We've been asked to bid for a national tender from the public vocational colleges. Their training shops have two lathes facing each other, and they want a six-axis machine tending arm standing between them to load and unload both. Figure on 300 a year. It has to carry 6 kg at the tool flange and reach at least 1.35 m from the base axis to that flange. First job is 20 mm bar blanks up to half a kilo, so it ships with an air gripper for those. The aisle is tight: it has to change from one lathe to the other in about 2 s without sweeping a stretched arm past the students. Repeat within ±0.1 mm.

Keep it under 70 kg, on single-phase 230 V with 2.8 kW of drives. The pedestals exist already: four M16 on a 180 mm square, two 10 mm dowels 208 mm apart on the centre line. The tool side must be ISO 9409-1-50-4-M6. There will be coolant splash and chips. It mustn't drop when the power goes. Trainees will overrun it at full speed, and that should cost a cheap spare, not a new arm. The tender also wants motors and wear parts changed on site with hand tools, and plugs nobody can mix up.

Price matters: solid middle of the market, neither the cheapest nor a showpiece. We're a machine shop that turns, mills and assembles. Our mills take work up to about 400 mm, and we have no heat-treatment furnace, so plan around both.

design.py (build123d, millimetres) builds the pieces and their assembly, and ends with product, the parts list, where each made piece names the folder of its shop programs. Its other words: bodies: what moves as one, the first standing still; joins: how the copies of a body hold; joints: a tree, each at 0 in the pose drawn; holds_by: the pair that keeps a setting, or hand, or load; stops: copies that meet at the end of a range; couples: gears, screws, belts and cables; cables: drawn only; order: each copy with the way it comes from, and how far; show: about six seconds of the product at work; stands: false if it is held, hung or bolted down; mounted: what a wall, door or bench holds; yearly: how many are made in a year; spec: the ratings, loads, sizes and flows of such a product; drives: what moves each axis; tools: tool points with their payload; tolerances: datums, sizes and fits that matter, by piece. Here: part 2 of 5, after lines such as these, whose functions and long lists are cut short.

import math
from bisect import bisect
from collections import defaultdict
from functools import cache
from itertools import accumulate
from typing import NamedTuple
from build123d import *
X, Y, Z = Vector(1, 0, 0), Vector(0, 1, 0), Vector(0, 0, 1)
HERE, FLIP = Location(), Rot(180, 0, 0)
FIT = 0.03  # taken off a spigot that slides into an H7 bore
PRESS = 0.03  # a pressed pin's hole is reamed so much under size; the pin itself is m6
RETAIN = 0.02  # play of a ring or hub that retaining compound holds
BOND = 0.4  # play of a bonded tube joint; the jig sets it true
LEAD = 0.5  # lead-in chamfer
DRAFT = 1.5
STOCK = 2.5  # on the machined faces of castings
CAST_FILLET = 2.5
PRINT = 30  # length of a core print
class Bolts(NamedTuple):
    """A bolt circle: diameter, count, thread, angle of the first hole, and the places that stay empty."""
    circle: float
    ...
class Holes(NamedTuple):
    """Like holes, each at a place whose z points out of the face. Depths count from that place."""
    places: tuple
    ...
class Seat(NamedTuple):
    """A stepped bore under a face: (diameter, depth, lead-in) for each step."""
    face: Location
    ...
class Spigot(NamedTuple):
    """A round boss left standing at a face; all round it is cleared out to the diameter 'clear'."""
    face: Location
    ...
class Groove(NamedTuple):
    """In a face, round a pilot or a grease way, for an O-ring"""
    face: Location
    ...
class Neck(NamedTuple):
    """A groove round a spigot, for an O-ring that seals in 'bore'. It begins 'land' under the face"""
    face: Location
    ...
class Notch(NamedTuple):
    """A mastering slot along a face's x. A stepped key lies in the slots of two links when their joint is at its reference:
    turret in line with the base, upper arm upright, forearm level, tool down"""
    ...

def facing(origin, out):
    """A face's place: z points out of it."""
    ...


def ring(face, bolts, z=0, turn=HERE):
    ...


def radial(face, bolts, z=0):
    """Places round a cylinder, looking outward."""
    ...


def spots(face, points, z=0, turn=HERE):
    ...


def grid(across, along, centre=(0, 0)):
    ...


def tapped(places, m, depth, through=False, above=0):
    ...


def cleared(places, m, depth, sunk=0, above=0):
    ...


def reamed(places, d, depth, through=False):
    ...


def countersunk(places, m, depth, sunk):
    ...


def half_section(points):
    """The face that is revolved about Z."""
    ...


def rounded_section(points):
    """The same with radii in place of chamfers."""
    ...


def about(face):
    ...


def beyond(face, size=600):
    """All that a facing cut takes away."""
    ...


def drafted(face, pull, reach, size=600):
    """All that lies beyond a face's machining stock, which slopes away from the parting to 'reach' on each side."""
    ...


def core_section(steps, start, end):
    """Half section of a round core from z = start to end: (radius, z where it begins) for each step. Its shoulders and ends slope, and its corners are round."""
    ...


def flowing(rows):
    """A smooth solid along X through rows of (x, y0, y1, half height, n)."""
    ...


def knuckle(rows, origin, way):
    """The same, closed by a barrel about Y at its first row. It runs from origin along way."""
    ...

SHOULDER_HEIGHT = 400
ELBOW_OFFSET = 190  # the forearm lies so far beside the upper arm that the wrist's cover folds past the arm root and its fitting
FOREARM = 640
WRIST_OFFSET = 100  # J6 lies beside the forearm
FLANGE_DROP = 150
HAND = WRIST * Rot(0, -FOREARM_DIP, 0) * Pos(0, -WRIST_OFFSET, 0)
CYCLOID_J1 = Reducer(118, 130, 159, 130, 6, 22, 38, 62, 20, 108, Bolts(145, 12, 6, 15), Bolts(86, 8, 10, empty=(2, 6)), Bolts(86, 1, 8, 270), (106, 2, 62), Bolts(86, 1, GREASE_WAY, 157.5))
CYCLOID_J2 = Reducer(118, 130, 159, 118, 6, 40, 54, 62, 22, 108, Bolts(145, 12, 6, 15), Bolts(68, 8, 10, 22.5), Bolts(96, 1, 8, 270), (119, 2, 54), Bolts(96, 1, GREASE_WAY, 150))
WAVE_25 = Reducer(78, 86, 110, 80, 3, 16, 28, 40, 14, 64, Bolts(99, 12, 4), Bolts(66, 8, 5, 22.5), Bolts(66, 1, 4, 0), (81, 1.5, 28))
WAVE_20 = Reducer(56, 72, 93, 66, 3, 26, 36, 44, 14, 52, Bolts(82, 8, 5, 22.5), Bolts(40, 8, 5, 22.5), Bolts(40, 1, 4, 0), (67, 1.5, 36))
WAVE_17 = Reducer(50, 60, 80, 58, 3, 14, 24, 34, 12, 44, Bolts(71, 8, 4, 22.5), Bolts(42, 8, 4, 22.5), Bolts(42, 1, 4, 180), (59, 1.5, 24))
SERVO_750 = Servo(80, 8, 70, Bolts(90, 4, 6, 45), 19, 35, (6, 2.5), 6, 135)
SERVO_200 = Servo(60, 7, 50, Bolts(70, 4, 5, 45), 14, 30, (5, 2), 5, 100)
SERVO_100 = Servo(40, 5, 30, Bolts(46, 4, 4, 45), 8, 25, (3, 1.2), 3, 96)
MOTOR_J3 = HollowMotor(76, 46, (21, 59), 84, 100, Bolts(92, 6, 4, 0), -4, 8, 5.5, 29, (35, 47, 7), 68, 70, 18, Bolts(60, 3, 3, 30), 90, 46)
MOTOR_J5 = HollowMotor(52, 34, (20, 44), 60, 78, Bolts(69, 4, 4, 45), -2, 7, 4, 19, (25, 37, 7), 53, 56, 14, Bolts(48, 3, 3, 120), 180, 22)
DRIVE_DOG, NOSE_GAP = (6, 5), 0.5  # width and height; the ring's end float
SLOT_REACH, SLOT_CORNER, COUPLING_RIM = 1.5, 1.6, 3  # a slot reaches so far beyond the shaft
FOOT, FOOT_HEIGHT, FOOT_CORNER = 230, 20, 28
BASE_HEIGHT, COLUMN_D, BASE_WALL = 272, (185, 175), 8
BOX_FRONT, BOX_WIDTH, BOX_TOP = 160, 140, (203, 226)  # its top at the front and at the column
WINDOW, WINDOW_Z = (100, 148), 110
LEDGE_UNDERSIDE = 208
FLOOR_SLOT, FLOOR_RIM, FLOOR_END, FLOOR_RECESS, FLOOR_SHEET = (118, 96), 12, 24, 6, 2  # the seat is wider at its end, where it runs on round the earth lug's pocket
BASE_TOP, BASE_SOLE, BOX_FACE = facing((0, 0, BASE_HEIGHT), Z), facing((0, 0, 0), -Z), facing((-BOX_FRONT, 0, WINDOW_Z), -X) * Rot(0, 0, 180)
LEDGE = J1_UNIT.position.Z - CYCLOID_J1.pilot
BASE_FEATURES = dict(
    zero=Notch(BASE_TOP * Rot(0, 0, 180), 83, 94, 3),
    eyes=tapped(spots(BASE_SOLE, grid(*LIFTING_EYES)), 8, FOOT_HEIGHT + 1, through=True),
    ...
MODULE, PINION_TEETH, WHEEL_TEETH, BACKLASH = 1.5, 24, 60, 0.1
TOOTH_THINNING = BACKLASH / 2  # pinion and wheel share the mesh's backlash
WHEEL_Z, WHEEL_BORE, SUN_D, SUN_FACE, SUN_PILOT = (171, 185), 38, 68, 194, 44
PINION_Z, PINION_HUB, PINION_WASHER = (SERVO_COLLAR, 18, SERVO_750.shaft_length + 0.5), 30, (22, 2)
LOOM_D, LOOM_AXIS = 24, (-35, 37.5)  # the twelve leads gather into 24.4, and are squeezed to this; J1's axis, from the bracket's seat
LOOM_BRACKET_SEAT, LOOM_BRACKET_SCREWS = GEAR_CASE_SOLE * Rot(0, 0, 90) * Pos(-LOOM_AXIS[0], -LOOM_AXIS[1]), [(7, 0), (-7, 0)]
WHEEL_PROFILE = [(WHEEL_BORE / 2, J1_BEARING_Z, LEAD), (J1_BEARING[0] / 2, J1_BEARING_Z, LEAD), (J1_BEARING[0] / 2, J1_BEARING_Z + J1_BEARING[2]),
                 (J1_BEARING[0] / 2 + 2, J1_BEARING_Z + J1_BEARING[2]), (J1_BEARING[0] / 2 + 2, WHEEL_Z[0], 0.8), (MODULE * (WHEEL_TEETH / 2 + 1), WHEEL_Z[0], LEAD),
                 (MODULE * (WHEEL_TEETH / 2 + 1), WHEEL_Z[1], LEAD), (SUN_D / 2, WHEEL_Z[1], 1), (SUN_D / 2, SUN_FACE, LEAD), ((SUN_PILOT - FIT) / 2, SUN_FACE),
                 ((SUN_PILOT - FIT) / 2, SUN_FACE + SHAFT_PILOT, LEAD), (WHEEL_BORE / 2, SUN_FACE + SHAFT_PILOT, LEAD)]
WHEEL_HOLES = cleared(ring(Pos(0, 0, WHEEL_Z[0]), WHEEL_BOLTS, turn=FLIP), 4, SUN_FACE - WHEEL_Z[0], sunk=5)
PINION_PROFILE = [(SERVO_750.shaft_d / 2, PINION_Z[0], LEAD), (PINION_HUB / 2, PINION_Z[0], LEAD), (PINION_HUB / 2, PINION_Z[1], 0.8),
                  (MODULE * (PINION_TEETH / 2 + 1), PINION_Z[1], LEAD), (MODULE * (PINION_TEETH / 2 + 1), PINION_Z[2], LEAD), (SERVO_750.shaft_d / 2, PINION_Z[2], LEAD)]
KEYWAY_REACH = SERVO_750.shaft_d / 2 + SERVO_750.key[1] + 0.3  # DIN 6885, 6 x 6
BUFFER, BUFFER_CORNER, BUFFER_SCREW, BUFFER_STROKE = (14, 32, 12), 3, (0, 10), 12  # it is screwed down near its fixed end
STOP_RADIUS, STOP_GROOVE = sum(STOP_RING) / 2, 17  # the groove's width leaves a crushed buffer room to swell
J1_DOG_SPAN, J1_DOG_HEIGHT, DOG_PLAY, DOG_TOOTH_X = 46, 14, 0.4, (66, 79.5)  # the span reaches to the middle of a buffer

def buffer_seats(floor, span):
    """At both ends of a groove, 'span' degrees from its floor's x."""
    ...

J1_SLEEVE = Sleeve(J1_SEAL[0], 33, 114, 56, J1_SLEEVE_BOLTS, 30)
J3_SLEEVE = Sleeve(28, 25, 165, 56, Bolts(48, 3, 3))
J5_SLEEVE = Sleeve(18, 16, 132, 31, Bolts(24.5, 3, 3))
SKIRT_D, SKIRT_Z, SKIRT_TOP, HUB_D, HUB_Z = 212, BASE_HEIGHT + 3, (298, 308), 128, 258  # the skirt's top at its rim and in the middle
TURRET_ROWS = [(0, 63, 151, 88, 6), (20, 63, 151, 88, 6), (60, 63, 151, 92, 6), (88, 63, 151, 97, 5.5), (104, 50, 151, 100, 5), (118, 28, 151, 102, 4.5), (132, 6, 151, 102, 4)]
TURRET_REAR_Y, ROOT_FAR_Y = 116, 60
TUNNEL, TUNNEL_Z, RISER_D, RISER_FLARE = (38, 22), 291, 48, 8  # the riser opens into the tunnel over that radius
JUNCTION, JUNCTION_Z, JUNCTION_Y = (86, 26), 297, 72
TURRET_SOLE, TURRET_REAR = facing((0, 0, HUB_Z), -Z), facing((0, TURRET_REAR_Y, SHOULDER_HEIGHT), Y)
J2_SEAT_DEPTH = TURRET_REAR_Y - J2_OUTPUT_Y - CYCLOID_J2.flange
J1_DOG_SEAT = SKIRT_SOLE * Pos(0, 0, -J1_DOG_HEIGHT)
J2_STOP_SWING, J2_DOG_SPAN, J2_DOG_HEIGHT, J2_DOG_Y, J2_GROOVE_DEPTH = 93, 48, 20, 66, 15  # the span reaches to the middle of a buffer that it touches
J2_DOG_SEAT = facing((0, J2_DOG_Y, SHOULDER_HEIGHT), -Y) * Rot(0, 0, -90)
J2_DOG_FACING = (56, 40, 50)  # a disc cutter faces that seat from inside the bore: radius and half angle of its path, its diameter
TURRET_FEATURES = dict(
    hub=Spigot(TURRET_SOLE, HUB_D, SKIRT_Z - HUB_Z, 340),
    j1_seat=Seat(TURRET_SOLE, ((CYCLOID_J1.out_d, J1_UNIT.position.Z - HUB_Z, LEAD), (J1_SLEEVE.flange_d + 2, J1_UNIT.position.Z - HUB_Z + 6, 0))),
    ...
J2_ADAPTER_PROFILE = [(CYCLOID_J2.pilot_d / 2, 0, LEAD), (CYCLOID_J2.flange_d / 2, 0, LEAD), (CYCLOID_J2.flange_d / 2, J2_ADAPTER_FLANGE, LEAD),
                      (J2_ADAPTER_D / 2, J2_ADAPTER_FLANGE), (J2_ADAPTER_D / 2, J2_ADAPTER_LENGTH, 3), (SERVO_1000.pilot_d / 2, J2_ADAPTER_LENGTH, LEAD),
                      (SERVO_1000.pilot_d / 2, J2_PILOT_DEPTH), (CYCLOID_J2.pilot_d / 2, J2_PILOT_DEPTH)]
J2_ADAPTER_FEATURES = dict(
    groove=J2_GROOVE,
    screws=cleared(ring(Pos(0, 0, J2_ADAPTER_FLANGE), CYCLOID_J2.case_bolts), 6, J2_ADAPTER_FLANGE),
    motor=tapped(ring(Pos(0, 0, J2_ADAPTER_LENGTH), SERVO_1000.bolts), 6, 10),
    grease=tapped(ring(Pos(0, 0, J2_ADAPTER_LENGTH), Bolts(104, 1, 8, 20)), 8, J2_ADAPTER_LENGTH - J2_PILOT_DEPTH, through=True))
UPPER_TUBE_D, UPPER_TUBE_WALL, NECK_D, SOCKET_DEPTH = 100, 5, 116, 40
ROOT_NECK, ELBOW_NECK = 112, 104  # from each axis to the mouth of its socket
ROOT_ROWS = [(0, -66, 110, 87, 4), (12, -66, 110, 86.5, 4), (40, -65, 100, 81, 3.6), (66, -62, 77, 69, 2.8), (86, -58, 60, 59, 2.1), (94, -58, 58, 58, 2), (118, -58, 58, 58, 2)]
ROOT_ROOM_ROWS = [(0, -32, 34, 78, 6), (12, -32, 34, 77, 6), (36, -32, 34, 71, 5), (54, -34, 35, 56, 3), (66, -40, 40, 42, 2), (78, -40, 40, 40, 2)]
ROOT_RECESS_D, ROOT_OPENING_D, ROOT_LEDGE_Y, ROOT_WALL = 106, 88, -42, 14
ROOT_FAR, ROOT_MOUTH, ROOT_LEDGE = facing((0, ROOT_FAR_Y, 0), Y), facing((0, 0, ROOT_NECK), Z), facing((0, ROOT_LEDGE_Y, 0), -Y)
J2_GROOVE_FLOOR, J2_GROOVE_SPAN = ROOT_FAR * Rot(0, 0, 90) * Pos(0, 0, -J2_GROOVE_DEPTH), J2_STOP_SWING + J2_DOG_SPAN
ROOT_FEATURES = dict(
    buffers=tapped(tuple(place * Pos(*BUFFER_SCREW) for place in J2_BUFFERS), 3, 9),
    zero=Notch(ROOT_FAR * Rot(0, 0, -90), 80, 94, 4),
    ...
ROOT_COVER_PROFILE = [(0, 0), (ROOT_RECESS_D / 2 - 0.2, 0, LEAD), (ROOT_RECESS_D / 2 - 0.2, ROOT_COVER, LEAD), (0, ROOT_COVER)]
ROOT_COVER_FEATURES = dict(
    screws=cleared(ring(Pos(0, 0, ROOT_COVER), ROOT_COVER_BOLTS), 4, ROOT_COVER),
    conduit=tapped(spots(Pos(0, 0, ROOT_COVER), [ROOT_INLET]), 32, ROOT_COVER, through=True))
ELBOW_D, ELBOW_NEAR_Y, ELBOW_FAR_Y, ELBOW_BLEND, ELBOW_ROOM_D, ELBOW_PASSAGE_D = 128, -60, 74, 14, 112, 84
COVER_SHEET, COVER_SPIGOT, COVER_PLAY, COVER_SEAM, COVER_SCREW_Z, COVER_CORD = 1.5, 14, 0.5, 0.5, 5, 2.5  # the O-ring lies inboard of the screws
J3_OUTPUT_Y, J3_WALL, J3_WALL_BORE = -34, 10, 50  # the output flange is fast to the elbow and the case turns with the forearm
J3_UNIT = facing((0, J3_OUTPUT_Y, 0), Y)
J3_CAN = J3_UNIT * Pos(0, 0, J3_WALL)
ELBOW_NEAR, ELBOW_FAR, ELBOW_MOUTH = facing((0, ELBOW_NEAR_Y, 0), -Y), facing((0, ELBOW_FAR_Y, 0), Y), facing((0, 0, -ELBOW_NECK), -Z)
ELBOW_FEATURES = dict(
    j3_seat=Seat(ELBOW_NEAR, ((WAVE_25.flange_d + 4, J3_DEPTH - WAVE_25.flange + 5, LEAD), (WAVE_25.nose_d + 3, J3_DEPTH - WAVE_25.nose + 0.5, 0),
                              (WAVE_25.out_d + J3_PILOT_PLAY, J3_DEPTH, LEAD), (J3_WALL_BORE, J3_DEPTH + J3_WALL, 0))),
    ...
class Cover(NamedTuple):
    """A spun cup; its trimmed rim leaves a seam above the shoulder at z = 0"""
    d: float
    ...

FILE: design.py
# ------------------------------------------------------------------ forearm housing and J4
HOUSING_ROWS = [(-6, -52, 84, 52, 2.8), (28, -52, 84, 52, 2.8), (54, -52, 75, 52, 2.5), (78, -52, 57, 52, 2.1), (90, -52, 52, 52, 2), (106, -52, 52, 52, 2)]
HOUSING_LENGTH, DRUM_NEAR_Y, DRUM_ROUND, DRUM_ROOM = 85, 54, 10, (104, 59)  # the room's diameter and floor
DRUM_FLANGE = (76, 18)  # bore and thickness of the flange that J3's reducer is screwed to
J3_CASE = Pos(0, ELBOW_OFFSET, 0) * J3_UNIT
DRUM_FAR_Y = ELBOW_OFFSET + J3_OUTPUT_Y - WAVE_25.pilot
J4_UNIT = facing((WAVE_20.flange, 0, 0), X)
J4_BEARING, J4_SEAL = (70, 90, 10), (70, 90, 10)
J4_BEARING_PRESS = 0.025  # the outer ring's seat is N7, and is bored so much under size
DRUM_FAR, HOUSING_REAR, HOUSING_FRONT = facing((0, DRUM_FAR_Y, 0), Y), facing((0, 0, 0), -X), facing((HOUSING_LENGTH, 0, 0), X)
PAD_Z, PAD, OUTLET_Y, OUTLET_X, GROMMET_X, OUTLET_DEPTH = 66, (60, 34), 76, -13, 17, 22
BRACKET_PAD_Z, BRACKET_PAD, BRACKET_PAD_CENTRE, BRACKET_SCREW_PITCH = 56, (46, 24), (58, 16), 28
DRUM_TOP, DRUM_BOTTOM = facing((0, OUTLET_Y, PAD_Z), Z), facing((0, OUTLET_Y, -PAD_Z), -Z)
BRACKET_SEAT = facing((*BRACKET_PAD_CENTRE, BRACKET_PAD_Z), Z)
BRACKET_SCREWS = [(side * BRACKET_SCREW_PITCH / 2, 0) for side in (1, -1)]
HOUSING_FEATURES = dict(
    j3_seat=Seat(DRUM_FAR, ((WAVE_25.pilot_d, WAVE_25.length - WAVE_25.pilot + 0.5, LEAD),)),
    j3_zero=Notch(DRUM_FAR * Rot(0, 0, 180), 60, 71, 5),
    j4_zero=Notch(HOUSING_FRONT, 48, 59, 5),
    j3_screws=tapped(ring(J3_CASE, WAVE_25.case_bolts, -WAVE_25.pilot), 4, 10),
    j4_seat=Seat(HOUSING_REAR, ((WAVE_20.nose_d, 32, LEAD),)),
    j4_screws=tapped(ring(J4_UNIT, WAVE_20.case_bolts, -WAVE_20.flange, FLIP), 5, 12),
    bearing=Seat(HOUSING_FRONT, ((J4_BEARING[1] - J4_BEARING_PRESS, J4_BEARING[2] + J4_SEAL[2], LEAD),)),
    top_outlet=tapped(spots(DRUM_TOP, [(OUTLET_X, 0)]), 25, OUTLET_DEPTH, through=True),
    valve_gland=tapped(spots(DRUM_TOP, [(GROMMET_X, 0)]), 16, OUTLET_DEPTH, through=True),
    bottom_outlet=tapped(spots(DRUM_BOTTOM, [(-OUTLET_X, 0)]), 25, OUTLET_DEPTH, through=True),
    bracket=tapped(spots(BRACKET_SEAT, BRACKET_SCREWS), 5, 8))

# J4's motor adapter stands on the reducer's flange, z toward the motor.
J4_ADAPTER, J4_ADAPTER_D, J4_ADAPTER_LENGTH = J4_UNIT * Pos(0, 0, -WAVE_20.pilot) * FLIP, 100, 24
J4_PILOT_DEPTH = WAVE_20.length - WAVE_20.pilot + 1
J4_MOTOR = J4_ADAPTER * Pos(0, 0, J4_ADAPTER_LENGTH) * FLIP
J4_ADAPTER_PROFILE = [(WAVE_20.pilot_d / 2, 0, LEAD), (J4_ADAPTER_D / 2, 0, LEAD), (J4_ADAPTER_D / 2, J4_ADAPTER_LENGTH, 3), (SERVO_200.pilot_d / 2, J4_ADAPTER_LENGTH, LEAD),
                      (SERVO_200.pilot_d / 2, J4_PILOT_DEPTH), (WAVE_20.pilot_d / 2, J4_PILOT_DEPTH)]
J4_GROOVE = Groove(Pos(0, 0, J4_ADAPTER_LENGTH), SERVO_200.pilot_d)
J4_ADAPTER_FEATURES = dict(
    groove=J4_GROOVE,
    screws=cleared(ring(Pos(0, 0, J4_ADAPTER_LENGTH), WAVE_20.case_bolts), 5, J4_ADAPTER_LENGTH, sunk=14),
    motor=tapped(ring(Pos(0, 0, J4_ADAPTER_LENGTH), SERVO_200.bolts), 5, 10.5))

# ------------------------------------------------------------------ forearm and J5
FOREARM_D, FOREARM_WALL, FOREARM_SPIGOT, FOREARM_INLET_X = 80, 4, 35, 245
FOREARM_SPIGOT_D = FOREARM_D - 2 * FOREARM_WALL - BOND
WRIST_COLLAR = (82, 54)  # diameter, and its face from J5
FOREARM_FLANGE, FLANGE_SEAM = 9, 1  # thickness of the hub's flange and of the socket's, and their gap to the housing
FOREARM_X = (HOUSING_LENGTH + FLANGE_SEAM + 2 * FOREARM_FLANGE, FOREARM - WRIST_COLLAR[1])
TUBE_SCREWS, TUBE_SCREW_SETBACK, TUBE_SINK = Bolts(FOREARM_D, 6, 4, 30), 18, 0.5
SPIGOT_SCREWS = TUBE_SCREWS._replace(circle=FOREARM_SPIGOT_D)
FOREARM_AXIS = facing((0, 0, 0), X)
# The conduit enters through a round saddle, which is bonded and screwed to the tube and gives its fitting a flat seat and a full thread.
FOREARM_INLET, SADDLE_D, SADDLE_HEIGHT, SADDLE_EARS, SADDLE_SCREWS = facing((FOREARM_INLET_X, -FOREARM_D / 2, 0), -Y), 38, 8, (52, 12), [(20, 0), (-20, 0)]
SADDLE_FEATURES = dict(
    screws=cleared(spots(HERE, SADDLE_SCREWS, SADDLE_HEIGHT), 4, SADDLE_HEIGHT + 1, sunk=4.2),
    conduit=tapped((Pos(0, 0, SADDLE_HEIGHT),), 25, SADDLE_HEIGHT + 3, through=True))
FOREARM_FEATURES = dict(
    hub=countersunk(radial(FOREARM_AXIS, TUBE_SCREWS, FOREARM_X[0] + TUBE_SCREW_SETBACK), 4, FOREARM_WALL + 1, TUBE_SINK),
    wrist=countersunk(radial(FOREARM_AXIS, TUBE_SCREWS, FOREARM_X[1] - TUBE_SCREW_SETBACK), 4, FOREARM_WALL + 1, TUBE_SINK),
    saddle=tapped(spots(FOREARM_INLET, SADDLE_SCREWS), 4, FOREARM_WALL + 1, through=True),
    leads=Holes((FOREARM_INLET,), 22, FOREARM_WALL + 3))

# The forearm's hub stands on J4's output face, and ends in a flange. A flanged socket is bonded in the tube; its skirt is the pilot, and carries on the housing's barrel.
# A dowel clocks them. With these screws out the forearm comes off and bares the hub's screws
HUB_FLANGE_D, HUB_BORE, HUB_FLOOR, HUB_RECESS, HUB_JOURNAL, SOCKET_D, SOCKET_BORE = 99, 50, 10, 2.5, 35, 104, 58
FOREARM_BOLTS, FOREARM_DOWEL, FOREARM_SEAL, HUB_PLAY = Bolts(90, 12, 4, 15), Bolts(90, 1, 4, 180), 70, 0.1
HUB_COLLAR = FOREARM_X[0] - WAVE_20.flange
HUB_END, HUB_SHOULDER = HUB_COLLAR - FOREARM_FLANGE, HUB_COLLAR - 2 * FOREARM_FLANGE
HUB_PROFILE = [(0, 0), (WAVE_20.out_d / 2, 0), (WAVE_20.out_d / 2, -HUB_RECESS, LEAD), (33, -HUB_RECESS, LEAD), (33, HUB_JOURNAL - 2), ((J4_BEARING[0] - RETAIN) / 2, HUB_JOURNAL),
               ((J4_BEARING[0] - RETAIN) / 2, HUB_SHOULDER, 0.8), ((HUB_FLANGE_D - HUB_PLAY) / 2, HUB_SHOULDER, LEAD), ((HUB_FLANGE_D - HUB_PLAY) / 2, HUB_END, 1), (HUB_BORE / 2, HUB_END, LEAD),
               (HUB_BORE / 2, HUB_FLOOR), (0, HUB_FLOOR)]
SOCKET_END = HUB_COLLAR + FOREARM_SPIGOT
SOCKET_PROFILE = [(HUB_FLANGE_D / 2, HUB_SHOULDER, LEAD), (SOCKET_D / 2, HUB_SHOULDER, LEAD), (SOCKET_D / 2, HUB_COLLAR, 1.5), (FOREARM_SPIGOT_D / 2, HUB_COLLAR),
                  (FOREARM_SPIGOT_D / 2, SOCKET_END, 1), (SOCKET_BORE / 2, SOCKET_END, LEAD), (SOCKET_BORE / 2, HUB_END, LEAD), (HUB_FLANGE_D / 2, HUB_END)]
SOCKET_FEATURES = dict(
    flange=cleared(ring(HERE, FOREARM_BOLTS, HUB_COLLAR), FOREARM_BOLTS.m, FOREARM_FLANGE, sunk=4.5),
    dowel=reamed(ring(HERE, FOREARM_DOWEL, HUB_END, FLIP), FOREARM_DOWEL.m, 5.5),
    tube=tapped(radial(HERE, SPIGOT_SCREWS, HUB_COLLAR + TUBE_SCREW_SETBACK), 4, (FOREARM_SPIGOT_D - SOCKET_BORE) / 2 + 1, through=True),
    zero=Notch(Pos(0, 0, HUB_SHOULDER) * FLIP, 46, 59, 5))
HUB_FEATURES = dict(
    screws=cleared(ring(HERE, WAVE_20.out_bolts, turn=FLIP), 5, HUB_FLOOR),
    dowel=reamed(ring(HERE, WAVE_20.dowel, turn=FLIP), WAVE_20.dowel.m, 6),
    seal=Groove(Pos(0, 0, HUB_END), FOREARM_SEAL),
    flange=tapped(ring(HERE, FOREARM_BOLTS, HUB_END), FOREARM_BOLTS.m, FOREARM_FLANGE, through=True),
    flange_dowel=reamed(ring(HERE, FOREARM_DOWEL, HUB_END), FOREARM_DOWEL.m - PRESS, 5))

WRIST_D, WRIST_NEAR_Y, WRIST_FAR_Y, WRIST_ROOM_D, WRIST_BLEND, WRIST_PASSAGE = 98, -54, 58, 84, 4, (56, 42)
J5_OUTPUT_Y, J5_WALL = -58, 12
J5_UNIT = facing((0, J5_OUTPUT_Y, 0), -Y)
J5_CAN = J5_UNIT * Pos(0, 0, -WAVE_17.pilot - J5_WALL) * FLIP
WRIST_NEAR, WRIST_FAR, WRIST_END = facing((0, WRIST_NEAR_Y, 0), -Y), facing((0, WRIST_FAR_Y, 0), Y), facing((-WRIST_COLLAR[1] - FOREARM_SPIGOT, 0, 0), -X)
WRIST_SPIGOT_D = WRIST_D - 2 * COVER_SHEET - COVER_PLAY
J5_DEPTH = J5_OUTPUT_Y + WAVE_17.pilot - WRIST_NEAR_Y
WRIST_FEATURES = dict(
    j5_seat=Seat(WRIST_NEAR, ((WAVE_17.flange_d + 2, J5_DEPTH, LEAD), (WAVE_17.pilot_d, J5_DEPTH + J5_WALL, LEAD))),
    j5_screws=tapped(ring(J5_UNIT, WAVE_17.case_bolts, -WAVE_17.pilot), 4, J5_WALL + 5, through=True),
    spigot=Spigot(WRIST_FAR, WRIST_SPIGOT_D, COVER_SPIGOT, 118),
    seal=Neck(WRIST_FAR, WRIST_D - 2 * COVER_SHEET, COVER_CORD, 2),
    zero=Notch(WRIST_NEAR * Rot(0, 0, 90), 44, 56, 10),
    can_seat=Seat(J5_CAN, ((MOTOR_J5.flange_d, 0, 0),), above=6),
    can=tapped(ring(J5_CAN, MOTOR_J5.can_bolts, -J5_WALL, FLIP), 4, J5_WALL, through=True),
    tube_spigot=Spigot(WRIST_END, FOREARM_SPIGOT_D, FOREARM_SPIGOT, 100),
    tube=tapped(radial(FOREARM_AXIS, SPIGOT_SCREWS, -WRIST_COLLAR[1] - TUBE_SCREW_SETBACK), 4, (FOREARM_SPIGOT_D - WRIST_PASSAGE[0]) / 2 + 1, through=True),
    cover=tapped(radial(WRIST_FAR, Bolts(WRIST_SPIGOT_D, 4, 3, 45), COVER_SCREW_Z - COVER_SPIGOT), 3, (WRIST_SPIGOT_D - WRIST_ROOM_D) / 2 + 1, through=True))
WRIST_COVER = Cover(WRIST_D, 54, 12)

# ------------------------------------------------------------------ wrist body and J6
BODY_ROWS = [(0, -52, 62, 46, 4), (10, -52, 62, 46, 4), (44, -52, 60, 45, 3.6), (64, -48, 51, 45, 2.5), (76, -45, 45, 45, 2), (84, -45, 45, 45, 2)]
BODY_ROOM_ROWS = [(0, -31, 32, 37, 6), (10, -31, 32, 37, 6), (42, -31, 32, 36, 5), (54, -29, 30, 31, 3), (62, -27, 27, 27, 2), (68, -27, 27, 27, 2)]
BODY_NEAR_Y, BODY_FAR_Y, BODY_DROP, BODY_WALL, BODY_BORE = -38, 44, 78, 8, 60
BODY_LID, BODY_LID_SHEET, BODY_RIM = (38, 54, 10), 2, 10  # the lid: radius of its head, depth, radius of its corners
BODY_NEAR, BODY_FAR, BODY_SOLE = facing((0, BODY_NEAR_Y, 0), -Y), facing((0, BODY_FAR_Y, 0), Y), facing((0, 0, -BODY_DROP), -Z)
J5_OUTPUT = Pos(0, WRIST_OFFSET, 0) * J5_UNIT
BODY_LID_SCREWS = [(0, 33), (33, 0), (-33, 0), (31, -47), (-31, -47)]
J6_UNIT = facing((0, 0, 16 - FLANGE_DROP), -Z)
J6_HOUSING_BOLTS = WAVE_17.case_bolts._replace(count=4, start=45)
BODY_FEATURES = dict(
    j5_seat=Seat(BODY_FAR, ((WAVE_17.out_d, BODY_FAR_Y - J5_OUTPUT.position.Y, LEAD), (J5_SLEEVE.flange_d + 2, BODY_FAR_Y - J5_OUTPUT.position.Y + BODY_WALL, 0))),
    j5_screws=cleared(ring(J5_OUTPUT, WAVE_17.out_bolts, turn=FLIP), 4, BODY_WALL),
    j5_dowel=reamed(ring(J5_OUTPUT, WAVE_17.dowel, turn=FLIP), WAVE_17.dowel.m - PRESS, BODY_WALL, through=True),
    floor=Seat(J5_OUTPUT * Pos(0, 0, BODY_WALL), ((53, 0, 0),), above=5),
    lid=tapped(spots(BODY_NEAR, BODY_LID_SCREWS), 3, 7),
    zero=Notch(BODY_FAR * Rot(0, 0, -90), 41, 53, 6),
    j6_seat=Seat(BODY_SOLE, ((BODY_BORE, 28, LEAD),)),
    j6_screws=tapped(ring(BODY_SOLE, J6_HOUSING_BOLTS), 4, 10))

# J6's housing hangs under the wrist body, z up.
J6_D, J6_NOSE_D, J6_TAPER_Z, J6_END_Z, J6_MOTOR_Z, J6_POCKET_D = 92, 86, -114, -129, -86, 55
J6_SEAT_Z = J6_UNIT.position.Z + WAVE_17.pilot
J6_PILOT_Z = J6_UNIT.position.Z + WAVE_17.length + 1
J6_MOTOR = facing((0, 0, J6_MOTOR_Z), -Z)
J6_HOUSING_PROFILE = [(WAVE_17.flange_d / 2 + 0.5, J6_END_Z, LEAD), (J6_NOSE_D / 2, J6_END_Z), (J6_D / 2, J6_TAPER_Z), (J6_D / 2, -BODY_DROP, 2), ((BODY_BORE - FIT) / 2, -BODY_DROP),
                      ((BODY_BORE - FIT) / 2, 3 - BODY_DROP, LEAD), (J6_POCKET_D / 2, 3 - BODY_DROP, LEAD), (J6_POCKET_D / 2, J6_MOTOR_Z), (SERVO_100.pilot_d / 2, J6_MOTOR_Z, LEAD),
                      (SERVO_100.pilot_d / 2, J6_PILOT_Z), (WAVE_17.pilot_d / 2, J6_PILOT_Z), (WAVE_17.pilot_d / 2, J6_SEAT_Z, LEAD), (WAVE_17.flange_d / 2 + 0.5, J6_SEAT_Z)]
J6_GROOVE = Groove(Pos(0, 0, J6_MOTOR_Z), SERVO_100.pilot_d)
J6_HOUSING_FEATURES = dict(
    groove=J6_GROOVE,
    zero=Notch(facing((0, 0, J6_END_Z), -Z) * Rot(0, 0, -90), 43.5, 53, 21),
    screws=cleared(ring(facing((0, 0, J6_SEAT_Z), -Z), J6_HOUSING_BOLTS), 4, -BODY_DROP - J6_SEAT_Z, sunk=20),
    reducer=tapped(ring(J6_UNIT, WAVE_17.case_bolts, -WAVE_17.pilot), 4, 12),
    motor=tapped(ring(J6_GROOVE.face, SERVO_100.bolts), 4, 8.5))

# The tool flange stands on J6's output face. Its own face is ISO 9409-1-50-4-M6.
FLANGE_D, FLANGE_RECESS, FLANGE_BOLTS, FLANGE_PIN = 63, (31.5, 6), Bolts(50, 4, 6, 45), Bolts(50, 1, 6)
FLANGE_FACE, FLANGE_SKIRT = FLANGE_DROP + J6_UNIT.position.Z, 2
FLANGE_PROFILE = [(0, 0), (WAVE_17.out_d / 2, 0), (WAVE_17.out_d / 2, -FLANGE_SKIRT, LEAD), (FLANGE_D / 2, -FLANGE_SKIRT, LEAD), (FLANGE_D / 2, FLANGE_FACE, LEAD),
                  (FLANGE_RECESS[0] / 2, FLANGE_FACE, LEAD), (FLANGE_RECESS[0] / 2, FLANGE_FACE - FLANGE_RECESS[1]), (0, FLANGE_FACE - FLANGE_RECESS[1])]
FLANGE_FEATURES = dict(
    zero=Notch(Pos(0, 0, FLANGE_FACE) * Rot(0, 0, -90), 28.5, 39, 6),
    screws=cleared(ring(Pos(0, 0, FLANGE_FACE), WAVE_17.out_bolts), 4, FLANGE_FACE, sunk=8),
    tool=tapped(ring(Pos(0, 0, FLANGE_FACE), FLANGE_BOLTS), 6, 9.5),
    pin=reamed(ring(Pos(0, 0, FLANGE_FACE), FLANGE_PIN), FLANGE_PIN.m, 7),
    dowel=reamed(ring(HERE, WAVE_17.dowel, turn=FLIP), WAVE_17.dowel.m, 6))

# The wrist's stepped nose is a cap in the housing's rim; it keeps chips from the reducer's screws and seal.
J6_CAP_D, J6_CAP_Z, J6_CAP_SPIGOT = 72, (-133, -141), (WAVE_17.flange_d + 1.08, 4.5)  # the spigot is 0.08 tight
J6_CAP_PROFILE = [(FLANGE_D / 2 + 0.5, J6_CAP_Z[1], LEAD), (J6_CAP_D / 2, J6_CAP_Z[1], 1.5), (J6_CAP_D / 2, J6_CAP_Z[0]), (J6_NOSE_D / 2, J6_END_Z - 1.5), (J6_NOSE_D / 2, J6_END_Z, LEAD),
                  (J6_CAP_SPIGOT[0] / 2, J6_END_Z), (J6_CAP_SPIGOT[0] / 2, J6_END_Z + J6_CAP_SPIGOT[1], LEAD), (FLANGE_D / 2 + 0.5, J6_END_Z + J6_CAP_SPIGOT[1], LEAD)]

# ------------------------------------------------------------------ gripper and valve; z = 0 of the tool is the flange's face
class Clip(NamedTuple):
    """A rubber-lined P-clip on z = 0. What it holds runs along y, and its screw stands toward +x"""
    bore: float
    wall: float

    @property
    def radius(self):
        return self.bore / 2 + self.wall

    @property
    def screw(self):
        return Pos(self.radius + 6, 0)


LOOM_CLIP, WRAP_CLIP, TUBE_CLIP, CLIP_WIDTH, CLIP_TAB = Clip(LOOM_D, 3.5), Clip(15, 1.5), Clip(6, 3), 10, 2
TOOL = HAND * Pos(0, 0, -FLANGE_DROP)
BRACKET_WIDTH, BRACKET_Y, BRACKET_HEIGHT, BRACKET_TOP, BRACKET_SIDE, BRACKET_SPIGOT = 92, (-35, 32), 78, 9, 10, 4
GRIPPER_X, GRIPPER_SIZE, GRIPPER_Z, GRIPPER_RAIL = (8, 86), (34, 50), -43, (12, 24, 56)
GRIPPER_SCREWS = grid(22, 34, (27, GRIPPER_Z))
GRIPPER_Y = BRACKET_Y[0] + BRACKET_SIDE + GRIPPER_SIZE[0] / 2
JAW, JAW_GAP, JAW_STROKE, JAW_SCREWS = (20, 14, 10), 18, 7, (6, 15)  # reach, width, thickness; the gap as drawn is fully open
FINGER, FINGER_TIP, FINGER_VEE = (52, 16, 7), (22, 36, 7), 8  # a vee of 90 degrees, for blanks of 19 to 22 across
REAR_PORT_Z = GRIPPER_Z + 6
TUBE_CLIP_SEAT = facing((-14, BRACKET_Y[0] + BRACKET_SIDE, REAR_PORT_Z), Y) * Rot(0, 0, -90)
BRACKET_FEATURES = dict(
    screws=cleared(ring(HERE, FLANGE_BOLTS), 6, BRACKET_TOP),
    pin=reamed(ring(HERE, FLANGE_PIN), FLANGE_PIN.m, 5.5),
    clip=tapped((TUBE_CLIP_SEAT * TUBE_CLIP.screw,), 4, BRACKET_SIDE, through=True),
    gripper=tapped(spots(facing((0, BRACKET_Y[0], 0), -Y), GRIPPER_SCREWS), 5, BRACKET_SIDE, through=True))

FINGER_HOLES = cleared(spots(Pos(0, 0, FINGER[2]), [(x, 0) for x in JAW_SCREWS]), 4, FINGER[2])

VALVE_SHEET, VALVE_BEND, VALVE_FOOT, VALVE_CORNER = 3, 3, (-10, 22), 4  # the foot reaches from its free edge to the upright
VALVE_CENTRE, VALVE_BODY, VALVE_COIL, VALVE_HOLES = (-60, 74), (48, 28, 18), (46, 22, 22), 26  # from the bracket's seat
VALVE_FLAG = [(34, 0), (34, 58), (-38, 58), (-38, 104), (-30, 112), (-30, 125), (-56, 125), (-56, 86), (-82, 86), (-82, 58), (-38, 26), (-38, 0)]
VALVE_SCREWS = [(VALVE_CENTRE[0] + side * VALVE_HOLES / 2, VALVE_CENTRE[1]) for side in (1, -1)]
VALVE_WALL = facing((0, VALVE_FOOT[1], 0), -Y)
WRAP_X = 8  # from the valve's middle
WRAP_CLIP_SEAT = VALVE_WALL * Pos(VALVE_CENTRE[0] + WRAP_X, 118)
VALVE_BRACKET_FEATURES = dict(
    clip=tapped((WRAP_CLIP_SEAT * WRAP_CLIP.screw,), 4, VALVE_SHEET, through=True),
    foot=cleared(spots(Pos(0, 0, VALVE_SHEET), BRACKET_SCREWS), 5, VALVE_SHEET),
    valve=tapped(spots(VALVE_WALL, VALVE_SCREWS), 3, VALVE_SHEET, through=True))

# A bracket of the same sheet hangs beside J1's sleeve, and its clip squeezes the loom on the axis
LOOM_FOOT, LOOM_DROP = (-8, LOOM_AXIS[1] - LOOM_CLIP.radius - VALVE_SHEET), 55
LOOM_FLAG = [(14, 0), (14, LOOM_DROP + 7), (-44, LOOM_DROP + 7), (-44, LOOM_DROP - 7), (-14, LOOM_DROP - 7), (-14, 0)]
LOOM_CLIP_SEAT = facing((LOOM_AXIS[0], LOOM_FOOT[1] + VALVE_SHEET, LOOM_DROP), Y)
LOOM_BRACKET_FEATURES = dict(
    foot=cleared(spots(Pos(0, 0, VALVE_SHEET), LOOM_BRACKET_SCREWS), 4, VALVE_SHEET),
    clip=tapped((LOOM_CLIP_SEAT * LOOM_CLIP.screw,), 4, VALVE_SHEET, through=True))


# ================================================================== castings: each has its outside as poured, and its core
def inside_corners(part, where):
    """The edges at which two faces meet in a hollow, of those whose middle passes 'where'."""
    sides = defaultdict(list)
    for face in part.faces():
        for edge in face.edges():
            if where(edge @ 0.5):
                sides[edge].append(face.normal_at(edge @ 0.5))
    return [edge for edge, (one, *other) in sides.items() if other and one.get_angle(other[0]) > 15 and part.is_inside(edge @ 0.5 + (one - other[0]).normalized() * 0.3)]


def slot_and_circle(d, slot, radius):
    """A circle with a tongue of (reach, width) toward -x; radius: of the tongue's corners and of its roots."""
    with BuildSketch() as outline:
        Circle(d / 2)
        Rectangle(*slot, align=(Align.MAX, Align.CENTER))
        fillet(outline.vertices().group_by(Axis.X)[0], radius[0])
        fillet([v for v in outline.vertices() if abs(abs(v.Y) - slot[1] / 2) < 1e-6 and abs(math.hypot(v.X, v.Y) - d / 2) < 1e-6], radius[1])
    return outline.sketch.face()


def connector_box(inset, front, bottom):
    """The box on the column's side, tapered for draft and with a sloping roof."""
    slope, rise = math.tan(math.radians(DRAFT)), (BOX_TOP[1] - BOX_TOP[0]) / (BOX_FRONT - 60)
    with BuildPart() as box:
        for x in (-front, -40):
            top = BOX_TOP[0] + rise * (x + BOX_FRONT) - inset
            low, high = (BOX_WIDTH / 2 - inset - slope * z for z in (bottom, top))
            with BuildSketch(Plane.YZ.offset(x)) as outline:
                Polygon((-low, bottom), (low, bottom), (high, top), (-high, top), align=None)
                fillet(outline.vertices() if inset else outline.vertices().group_by(Axis.Y)[-1], 5)
        loft(ruled=True)
        if inset:
            fillet(box.faces().sort_by(Axis.X)[0].edges(), CAST_FILLET)
    return box.part


@cache
def base_casting():
    front = BOX_FRONT + STOCK + 3
    with BuildPart() as casting:
        with BuildSketch(Plane.XY.offset(-STOCK)):
            RectangleRounded(FOOT, FOOT, FOOT_CORNER)
        extrude(amount=FOOT_HEIGHT + STOCK, taper=2 * DRAFT)
        fillet(casting.edges().group_by(Axis.Z)[-1], 3)
        revolve(half_section([(0, 0), (COLUMN_D[0] / 2, 0), (COLUMN_D[1] / 2, BASE_HEIGHT + STOCK), (0, BASE_HEIGHT + STOCK)]), Axis.Z)
        fillet(casting.edges().filter_by(GeomType.CIRCLE).filter_by(lambda e: e.is_closed and abs(e.center().Z - FOOT_HEIGHT) < 1e-6), 6)
        add(connector_box(0, front, -STOCK))
        split(bisect_by=Plane((-front, 0, -STOCK), z_dir=Vector(1, 0, -3.5 / BOX_TOP[0])))
        fillet(inside_corners(casting.part, lambda p: p.X < 0), 4)
    return casting.part


@cache
def base_core():
    inside, ledge, top = COLUMN_D[0] / 2 - BASE_WALL, CYCLOID_J1.pilot_d / 2 - STOCK, CYCLOID_J1.flange_d / 2 + 1 - STOCK
    with BuildPart() as core:
        revolve(rounded_section([(0, -STOCK), (inside, -STOCK), (inside - 4, LEDGE_UNDERSIDE, 3), (ledge, LEDGE_UNDERSIDE), (ledge, LEDGE + STOCK), (top, LEDGE + STOCK, CAST_FILLET),
                                 (top, BASE_HEIGHT + STOCK), (top - 4, BASE_HEIGHT + PRINT), (0, BASE_HEIGHT + PRINT)]), Axis.Z)
        extrude(Pos(0, 0, -STOCK) * slot_and_circle(2 * inside - 4, FLOOR_SLOT, (10, 10)), amount=FOOT_HEIGHT + 10)
        add(connector_box(BASE_WALL, BOX_FRONT - BASE_WALL - 7, FOOT_HEIGHT) - Pos(0, 0, LEDGE_UNDERSIDE - 1) * Solid.make_cylinder(inside + 1, 40))
        with BuildSketch(Plane(BOX_FACE).offset(PRINT)):
            RectangleRounded(*WINDOW, 8)
        extrude(amount=-PRINT - 2 * BASE_WALL - 4)
    return core.part


def floor_outline(play=0):
    return slot_and_circle(COLUMN_D[0] - 2 * BASE_WALL + 2 * (FLOOR_RIM - play), (FLOOR_SLOT[0] + FLOOR_END - play, FLOOR_SLOT[1] + 2 * (FLOOR_RIM - play)), (12 - play, 12 + play))


@cache
def make_base():
    with BuildPart() as base:
        add(base_casting())
        add(base_core(), mode=Mode.SUBTRACT)
        for face in (BASE_TOP, BASE_SOLE, BOX_FACE):
            add(beyond(face), mode=Mode.SUBTRACT)
        extrude(floor_outline(), amount=FLOOR_RECESS, mode=Mode.SUBTRACT)
        for feature in BASE_FEATURES.values():
            add(feature.cutters(), mode=Mode.SUBTRACT)
    return base.part


@cache
def turret_casting():
    sole, r = SKIRT_Z - 6, SKIRT_D / 2
    with BuildPart() as casting:
        revolve(rounded_section([(0, sole), (r, sole), (r, SKIRT_TOP[0], 13), (45, SKIRT_TOP[1] + 1), (0, SKIRT_TOP[1] + 1)]), Axis.Z)
        add(drafted(Pos(0, 0, SKIRT_TOP[1] - STOCK), X, 20), mode=Mode.SUBTRACT)
        add(knuckle(TURRET_ROWS, (0, 0, SHOULDER_HEIGHT), -Z))
        add(drafted(TURRET_REAR, X, r), mode=Mode.SUBTRACT)
        add(drafted(facing((0, 0, SKIRT_Z), -Z), X, r), mode=Mode.SUBTRACT)
        revolve(half_section([(0, HUB_Z - 6), (HUB_D / 2 + STOCK, HUB_Z - 6), (HUB_D / 2 + STOCK, SKIRT_Z), (0, SKIRT_Z)]), Axis.Z)
        add(drafted(TURRET_SOLE, X, HUB_D / 2), mode=Mode.SUBTRACT)
        fillet(inside_corners(casting.part, lambda p: p.Z > SKIRT_Z), 5)
        fillet(inside_corners(casting.part, lambda p: p.Z < SKIRT_Z), CAST_FILLET)
    return casting.part


@cache
def turret_cores():
    """The cable way from J1 to the rear face, and J2's bore."""
    with BuildPart() as way:
        r, floor, roof = RISER_D / 2, TUNNEL_Z - TUNNEL[1] / 2, TUNNEL_Z + TUNNEL[1] / 2
        revolve(rounded_section([(0, HUB_Z - PRINT), (r, HUB_Z - PRINT + 1), (r, floor - 0.5, RISER_FLARE), (r + RISER_FLARE + 1.5, floor + 1, CAST_FILLET),
                                 (r + RISER_FLARE + 1.5, roof - 1.5, 15), (0, roof - 0.5)]), Axis.Z)
        with BuildSketch(Plane(facing((0, 0, TUNNEL_Z), Y))):
            RectangleRounded(*TUNNEL, 8)
        tunnel = extrude(amount=JUNCTION_Y + 25, mode=Mode.PRIVATE)
        add(tunnel.solid().fillet(CAST_FILLET, tunnel.faces().sort_by(Axis.Y)[-1].edges()))
        with BuildSketch(Plane(facing((0, JUNCTION_Y, JUNCTION_Z), Y))):
            RectangleRounded(*JUNCTION, 8)
        junction = extrude(amount=TURRET_REAR_Y - JUNCTION_Y + PRINT, mode=Mode.PRIVATE)
        add(junction.solid().fillet(CAST_FILLET, junction.faces().sort_by(Axis.Y)[0].edges()))
    with BuildPart() as bore:
        start = ROOT_FAR_Y - TURRET_REAR_Y - PRINT
        revolve(TURRET_REAR * core_section([(CYCLOID_J2.nose_d / 2 - STOCK, start), (CYCLOID_J2.flange_d / 2 + 1 - STOCK, STOCK - J2_SEAT_DEPTH)], start, PRINT), about(TURRET_REAR))
    return way.part, bore.part


def stop_groove(floor, span):
    """An arc for the dog. Its ends run straight, square to the buffers."""
    with BuildSketch() as groove:
        add(sector(STOP_RADIUS - STOP_GROOVE / 2, STOP_RADIUS + STOP_GROOVE / 2, span))
        ends = buffer_seats(HERE, span)
        with Locations(*ends):
            Rectangle(STOP_GROOVE, BUFFER[1] / 2, align=(Align.CENTER, Align.MIN))
        corners = [corner for end in ends for corner in groove.vertices().sort_by_distance((end * Pos(0, BUFFER[1] / 2)).position)[:2]]
        fillet(corners, BUFFER_CORNER + (STOP_GROOVE - BUFFER[0]) / 2)
    return floor * groove.sketch.face()


@cache
def make_turret():
    path, span, cutter = J2_DOG_FACING
    with BuildPart() as turret:
        add(turret_casting())
        add(turret_cores(), mode=Mode.SUBTRACT)
        for face in (TURRET_SOLE, TURRET_REAR):
            add(beyond(face), mode=Mode.SUBTRACT)
        extrude(stop_groove(J1_DOG_SEAT, J1_DOG_SPAN), amount=J1_DOG_HEIGHT + 1, dir=-Z, mode=Mode.SUBTRACT)
        with BuildSketch(Plane(J2_DOG_SEAT)):
            with BuildLine(mode=Mode.PRIVATE):
                arc = CenterArc((0, 0), path, -span, 2 * span)
            SlotArc(arc, cutter)
        extrude(amount=J2_DOG_Y - ROOT_FAR_Y, mode=Mode.SUBTRACT)
        for feature in TURRET_FEATURES.values():
            add(feature.cutters(), mode=Mode.SUBTRACT)
    return turret.part


def socket_core(mouth):
    start = STOCK - SOCKET_DEPTH
    return mouth * core_section([(ELBOW_PASSAGE_D / 2 - 1, -SOCKET_DEPTH - 5), (UPPER_TUBE_D / 2 - STOCK, start)], -SOCKET_DEPTH - 5, PRINT)


@cache
def root_casting():
    with BuildPart() as casting:
        add(knuckle(ROOT_ROWS, (0, 0, 0), Z))
        add(drafted(ROOT_FAR, X, ROOT_ROWS[0][3]), mode=Mode.SUBTRACT)
        add(drafted(ROOT_MOUTH, X, NECK_D / 2), mode=Mode.SUBTRACT)
    return casting.part


@cache
def root_core():
    with BuildPart() as core:
        add(knuckle(ROOT_ROOM_ROWS, (0, 0, 0), Z))
        revolve(ROOT_LEDGE * core_section([(ROOT_OPENING_D / 2 - STOCK, -20), (ROOT_RECESS_D / 2 - STOCK, STOCK)], -20, 24 + PRINT), about(ROOT_LEDGE))
        revolve(socket_core(ROOT_MOUTH), about(ROOT_MOUTH))
    return core.part


def sector(inside, outside, span):
    """A piece of a ring, reaching 'span' degrees to each side of +x."""
    a, b, c, d, e, f = (Vector(r, 0).rotate(Axis.Z, side * turn * span) for r, side in ((outside, 1), (inside, -1)) for turn in (-1, 0, 1))
    return Face(Wire([Edge.make_three_point_arc(a, b, c), Edge.make_line(c, d), Edge.make_three_point_arc(d, e, f), Edge.make_line(f, a)]))


@cache
def make_arm_root():
    with BuildPart() as root:
        add(root_casting())
        add(root_core(), mode=Mode.SUBTRACT)
        for face in (ROOT_FAR, ROOT_MOUTH):
            add(beyond(face), mode=Mode.SUBTRACT)
        extrude(stop_groove(J2_GROOVE_FLOOR, J2_GROOVE_SPAN), amount=J2_GROOVE_DEPTH, dir=Y, mode=Mode.SUBTRACT)
        for feature in ROOT_FEATURES.values():
            add(feature.cutters(), mode=Mode.SUBTRACT)
    return root.part


def crossing(part):
    """The edges where two barrels meet."""
    return [e for e in part.edges() if e.geom_type not in (GeomType.LINE, GeomType.CIRCLE)]


@cache
def elbow_casting():
    with BuildPart() as casting:
        Cylinder(ELBOW_D / 2, 2 * ELBOW_FAR_Y + 40, rotation=(90, 0, 0))
        with Locations(Rot(0, 0, 90)):
            Cylinder(NECK_D / 2, ELBOW_NECK + 6, align=(Align.CENTER, Align.CENTER, Align.MAX))
        fillet(crossing(casting), ELBOW_BLEND)
        for face in (ELBOW_NEAR, ELBOW_FAR, ELBOW_MOUTH):
            add(drafted(face, X, ELBOW_D / 2), mode=Mode.SUBTRACT)
    return casting.part


@cache
def elbow_core():
    near, wall = ELBOW_NEAR_Y - J3_CAN.position.Y, STOCK + 0.5
    skirt, _, _, bore = ELBOW_FEATURES["j3_seat"].steps
    with BuildPart() as core:
        revolve(J3_CAN * core_section([(skirt[0] / 2 - STOCK, near - PRINT), (bore[0] / 2 - STOCK, near + skirt[1] - STOCK), (ELBOW_ROOM_D / 2, wall)],
                                      near - PRINT, ELBOW_FAR_Y - J3_CAN.position.Y + PRINT), about(J3_CAN))
        revolve(socket_core(ELBOW_MOUTH), about(ELBOW_MOUTH))
        with BuildSketch(Plane.XY.offset(SOCKET_DEPTH - ELBOW_NECK - 1)):
            Circle(ELBOW_PASSAGE_D / 2 - 2)
            split(bisect_by=Plane.ZX.offset(J3_CAN.position.Y + 2 * wall + 2))
        extrude(amount=34)
    return core.part


@cache
def make_elbow():
    with BuildPart() as elbow:
        add(elbow_casting())
        add(elbow_core(), mode=Mode.SUBTRACT)
        for face in (ELBOW_NEAR, ELBOW_FAR, ELBOW_MOUTH):
            add(beyond(face), mode=Mode.SUBTRACT)
        for feature in ELBOW_FEATURES.values():
            add(feature.cutters(), mode=Mode.SUBTRACT)
    return elbow.part


@cache
def housing_casting():
    r = ELBOW_D / 2
    with BuildPart() as barrel:
        add(flowing(HOUSING_ROWS))
        for face in (HOUSING_REAR, HOUSING_FRONT):
            add(drafted(face, Z, HOUSING_ROWS[0][3]), mode=Mode.SUBTRACT)
    with BuildPart() as drum:
        near = DRUM_NEAR_Y - DRUM_FAR_Y
        revolve(DRUM_FAR * rounded_section([(0, near - 4), (r, near - 4, DRUM_ROUND), (r, 2 * STOCK), (0, 2 * STOCK)]), about(DRUM_FAR))
        for face in (DRUM_FAR, facing((0, DRUM_NEAR_Y, 0), -Y)):
            add(drafted(face, Z, r), mode=Mode.SUBTRACT)
    with BuildPart() as casting:
        add(barrel.part)
        add(drum.part)
        for face, size, reach in ((DRUM_TOP, PAD, 24), (DRUM_BOTTOM, PAD, 24), (BRACKET_SEAT, BRACKET_PAD, 24)):
            with BuildSketch(Plane(face).offset(STOCK)):
                RectangleRounded(*size, 9)
            extrude(amount=-reach, taper=-DRAFT)
        fillet(inside_corners(casting.part, lambda p: p.Y < DRUM_NEAR_Y / 1.5), 2)
        fillet(inside_corners(casting.part, lambda p: p.Y > DRUM_NEAR_Y and abs(p.Z) > BRACKET_PAD_Z), 2)
        fillet(inside_corners(casting.part, lambda p: p.X > 0 and p.Y > DRUM_NEAR_Y / 1.5 and abs(p.Z) < BRACKET_PAD_Z), 5)
    return casting.part


@cache
def housing_cores():
    """J4's bore, and the room behind J3."""
    floor = DRUM_ROOM[1] - DRUM_FAR_Y
    with BuildPart() as bore:
        revolve(FOREARM_AXIS * core_section([(WAVE_20.nose_d / 2 - STOCK, -PRINT), (J4_BEARING[1] / 2 - STOCK - 0.5, 28)], -PRINT, HOUSING_LENGTH + PRINT), Axis.X)
    with BuildPart() as room:
        revolve(DRUM_FAR * core_section([(DRUM_ROOM[0] / 2, floor), (DRUM_FLANGE[0] / 2, -DRUM_FLANGE[1])], floor, 3.5 * PRINT), about(DRUM_FAR))
    return bore.part, room.part


@cache
def make_forearm_housing():
    with BuildPart() as housing:
        add(housing_casting())
        add(housing_cores(), mode=Mode.SUBTRACT)
        for face in (DRUM_FAR, HOUSING_FRONT, DRUM_TOP, DRUM_BOTTOM):
            add(beyond(face), mode=Mode.SUBTRACT)
        with Locations((0, DRUM_NEAR_Y, 0)):  # room for J4's adapter beside the drum
            Box(100, 150, 150, align=(Align.MAX, Align.MAX, Align.CENTER), mode=Mode.SUBTRACT)
        with Locations(BRACKET_SEAT):
            Box(BRACKET_PAD[0] + 4, BRACKET_PAD[1] + 4, 10, align=(Align.CENTER, Align.CENTER, Align.MIN), mode=Mode.SUBTRACT)
        for feature in HOUSING_FEATURES.values():
            add(feature.cutters(), mode=Mode.SUBTRACT)
    return housing.part


@cache
def wrist_casting():
    r, near, far = WRIST_D / 2, WRIST_NEAR_Y - WRIST_FAR_Y - 2 * STOCK, 2 * STOCK
    collar, end = WRIST_COLLAR[1] + STOCK, WRIST_COLLAR[1] + FOREARM_SPIGOT + 2 * STOCK
    with BuildPart() as casting:
        revolve(WRIST_FAR * rounded_section([(0, near), (r - 6.5, near), (r, near + 11, 14), (r, far), (0, far)]), about(WRIST_FAR))
        revolve(facing((0, 0, 0), -X) * half_section([(0, 0), (WRIST_COLLAR[0] / 2, 0), (WRIST_COLLAR[0] / 2, collar), (FOREARM_SPIGOT_D / 2 + STOCK, collar + 0.5),
                                                      (FOREARM_SPIGOT_D / 2 + STOCK, end), (0, end)]), Axis.X)
        fillet(crossing(casting), WRIST_BLEND)
        for face in (WRIST_NEAR, WRIST_FAR, WRIST_END):
            add(drafted(face, Z, r), mode=Mode.SUBTRACT)
    return casting.part


@cache
def wrist_core():
    near, wall = WRIST_NEAR_Y - J5_CAN.position.Y, STOCK + 0.5
    skirt, bore = WRIST_FEATURES["j5_seat"].steps
    with BuildPart() as core:
        revolve(J5_CAN * core_section([(skirt[0] / 2 - STOCK, near - PRINT), (bore[0] / 2 - STOCK, near + skirt[1] - STOCK), (WRIST_ROOM_D / 2, wall)],
                                      near - PRINT, WRIST_FAR_Y - J5_CAN.position.Y + PRINT), about(J5_CAN))
        revolve(WRIST_END * core_section([(WRIST_PASSAGE[0] / 2, -FOREARM_SPIGOT)], -FOREARM_SPIGOT, PRINT), Axis.X)
        with BuildSketch(Plane.YZ.offset(-WRIST_COLLAR[1] - 4)):
            with Locations((6, 0)):
                Circle(WRIST_PASSAGE[1] / 2)
        extrude(amount=30)
    return core.part


@cache
def make_wrist_housing():
    with BuildPart() as housing:
        add(wrist_casting())
        add(wrist_core(), mode=Mode.SUBTRACT)
        for face in (WRIST_NEAR, WRIST_FAR, WRIST_END):
            add(beyond(face), mode=Mode.SUBTRACT)
        for feature in WRIST_FEATURES.values():
            add(feature.cutters(), mode=Mode.SUBTRACT)
    return housing.part


def lid_outline(inset=0):
    """The wrist body's lid: a round head on straight sides."""
    head, depth, corner = BODY_LID
    with BuildSketch() as outline:
        Circle(head - inset)
        Rectangle(2 * (head - inset), depth - inset, align=(Align.CENTER, Align.MAX))
        fillet(outline.vertices().group_by(Axis.Y)[0], corner)
    return outline.sketch.face()


@cache
def body_casting():
    with BuildPart() as casting:
        add(knuckle(BODY_ROWS, (0, 0, 0), -Z))
        for face in (BODY_NEAR, BODY_FAR, BODY_SOLE):
            add(drafted(face, X, BODY_ROWS[0][3]), mode=Mode.SUBTRACT)
    return casting.part


@cache
def body_core():
    with BuildPart() as core:
        add(knuckle(BODY_ROOM_ROWS, (0, 0, 0), -Z))
        revolve(BODY_SOLE * core_section([(BODY_BORE / 2 - STOCK, -22)], -22, PRINT), Axis.Z)
        extrude(BODY_NEAR * Pos(0, 0, PRINT) * lid_outline(BODY_RIM), amount=PRINT + 16, dir=Y)
    return core.part


@cache
def make_wrist_body():
    with BuildPart() as body:
        add(body_casting())
        add(body_core(), mode=Mode.SUBTRACT)
        for face in (BODY_NEAR, BODY_FAR, BODY_SOLE):
            add(beyond(face), mode=Mode.SUBTRACT)
        for feature in BODY_FEATURES.values():
            add(feature.cutters(), mode=Mode.SUBTRACT)
    return body.part


# ================================================================== turned pieces
def turned(profile, *features):
    with BuildPart() as piece:
        revolve(half_section(profile), Axis.Z)
        for feature in features:
            add(feature.cutters(), mode=Mode.SUBTRACT)
    return piece.part


def spur_outline(teeth):
    """Involute teeth of 20 degrees, the first on +x."""
    pitch, pressure = MODULE * teeth / 2, math.radians(20)
    base, root, tip = pitch * math.cos(pressure), pitch - 1.25 * MODULE, pitch + MODULE

    def half_tooth(r):
        roll = math.acos(min(base / r, 1))
        return (math.pi * MODULE / 2 - TOOTH_THINNING) / (2 * pitch) + math.tan(pressure) - pressure - math.tan(roll) + roll

    def at(r, angle):
        return Vector(r * math.cos(angle), r * math.sin(angle))

    radii, edges = [root + (tip - root) * k / 6 for k in range(7)], []
    for k in range(teeth):
        middle, step = 2 * math.pi * k / teeth, 2 * math.pi / teeth
        up, down = ([at(r, middle + side * half_tooth(r)) for r in radii] for side in (-1, 1))
        edges += [Edge.make_spline(up), Edge.make_three_point_arc(up[-1], at(tip, middle), down[-1]), Edge.make_spline(down[::-1]),
                  Edge.make_three_point_arc(down[0], at(root, middle + step / 2), at(root, middle + step - half_tooth(root)))]
    return Face(Wire(edges))


def tooth_gaps(teeth, z):
    return Pos(0, 0, z) * Face(Wire.make_circle(MODULE * (teeth / 2 + 2)), [spur_outline(teeth).outer_wire()])


def make_j1_wheel():
    with BuildPart() as wheel:
        add(turned(WHEEL_PROFILE, WHEEL_HOLES))
        extrude(tooth_gaps(WHEEL_TEETH, WHEEL_Z[0] - 1), amount=WHEEL_Z[1] - WHEEL_Z[0] + 2, dir=Z, mode=Mode.SUBTRACT)
    return wheel.part


def make_j1_pinion():
    with BuildPart() as pinion:
        revolve(half_section(PINION_PROFILE), Axis.Z)
        extrude(tooth_gaps(PINION_TEETH, PINION_Z[1] - 1), amount=PINION_Z[2] - PINION_Z[1] + 2, dir=Z, mode=Mode.SUBTRACT)
        Box(KEYWAY_REACH, SERVO_750.key[0], PINION_Z[2] + 1, align=(Align.MIN, Align.CENTER, Align.MIN), mode=Mode.SUBTRACT)
    return pinion.part


def make_j1_sleeve():
    return turned(J1_SLEEVE.profile, J1_SLEEVE.holes)


def make_j3_sleeve():
    return turned(J3_SLEEVE.profile, J3_SLEEVE.holes)


def make_j5_sleeve():
    return turned(J5_SLEEVE.profile, J5_SLEEVE.holes)


def make_j2_adapter():
    return turned(J2_ADAPTER_PROFILE, *J2_ADAPTER_FEATURES.values())


def make_root_cover():
    return turned(ROOT_COVER_PROFILE, *ROOT_COVER_FEATURES.values())


def make_j3_motor_can():
    return turned(MOTOR_J3.can_profile, *MOTOR_J3.can_features.values())

def beside_dogs(reach):
    """What is cut from a shaft's end, which stands on z = 0, to leave two dogs along y with a lead-in on their flanks."""
    half, height = (DRIVE_DOG[0] - FIT) / 2, DRIVE_DOG[1]
    with BuildPart() as waste:
        with BuildSketch(Plane.XZ):
            Polygon((half, 0), (reach, 0), (reach, height + LEAD), (half - 2 * LEAD, height + LEAD), (half, height - LEAD), align=None)
            mirror(about=Plane.YZ)
        extrude(amount=reach, both=True)
    return waste.part


def rotor_shaft(motor):
    across, start = motor.flats
    with BuildPart() as shaft:
        revolve(half_section(motor.shaft_profile), Axis.Z)
        add(Pos(0, 0, motor.hub + NOSE_GAP + DRIVE_DOG[1]) * FLIP * beside_dogs(motor.rotor_d), mode=Mode.SUBTRACT)
        with Locations((0, 0, start)), PolarLocations(across / 2, 2):
            Box(5, motor.rotor_d, motor.end, align=(Align.MIN, Align.CENTER, Align.MIN), mode=Mode.SUBTRACT)
    return shaft.part


def coupling_slots(motor):
    return [Rot(0, 0, angle) * rounded_rectangle(motor.bearing[0] + 2 * SLOT_REACH, DRIVE_DOG[0], SLOT_CORNER) for angle in (0, 90)]


def coupling_ring(motor):
    (_, thick), outside = DRIVE_DOG, motor.coupling_profile[1:3]
    with BuildPart() as coupling:
        revolve(half_section([(0, 0), *outside, (0, thick)]), Axis.Z)
        extrude(coupling_slots(motor), amount=thick, dir=Z, mode=Mode.SUBTRACT)
        chamfer([edge for face in coupling.faces().filter_by(Plane.XY) for edge in face.inner_wires()[0].edges()], LEAD)
        Hole(motor.bore / 2)
    return coupling.part


def make_j3_coupling_ring():
    return coupling_ring(MOTOR_J3)


def make_j5_coupling_ring():
    return coupling_ring(MOTOR_J5)


def make_j3_rotor_shaft():
    return rotor_shaft(MOTOR_J3)


def make_j3_end_shield():
    return turned(MOTOR_J3.shield_profile, *MOTOR_J3.shield_features.values())


def make_j4_adapter():
    return turned(J4_ADAPTER_PROFILE, *J4_ADAPTER_FEATURES.values())


def make_forearm_hub():
    return turned(HUB_PROFILE, *HUB_FEATURES.values())


def make_forearm_socket():
    return turned(SOCKET_PROFILE, *SOCKET_FEATURES.values())


def make_j5_motor_can():
    return turned(MOTOR_J5.can_profile, *MOTOR_J5.can_features.values())


def make_j5_rotor_shaft():
    return rotor_shaft(MOTOR_J5)


def make_j5_end_shield():
    return turned(MOTOR_J5.shield_profile, *MOTOR_J5.shield_features.values())


def make_j6_cap():
    return turned(J6_CAP_PROFILE)
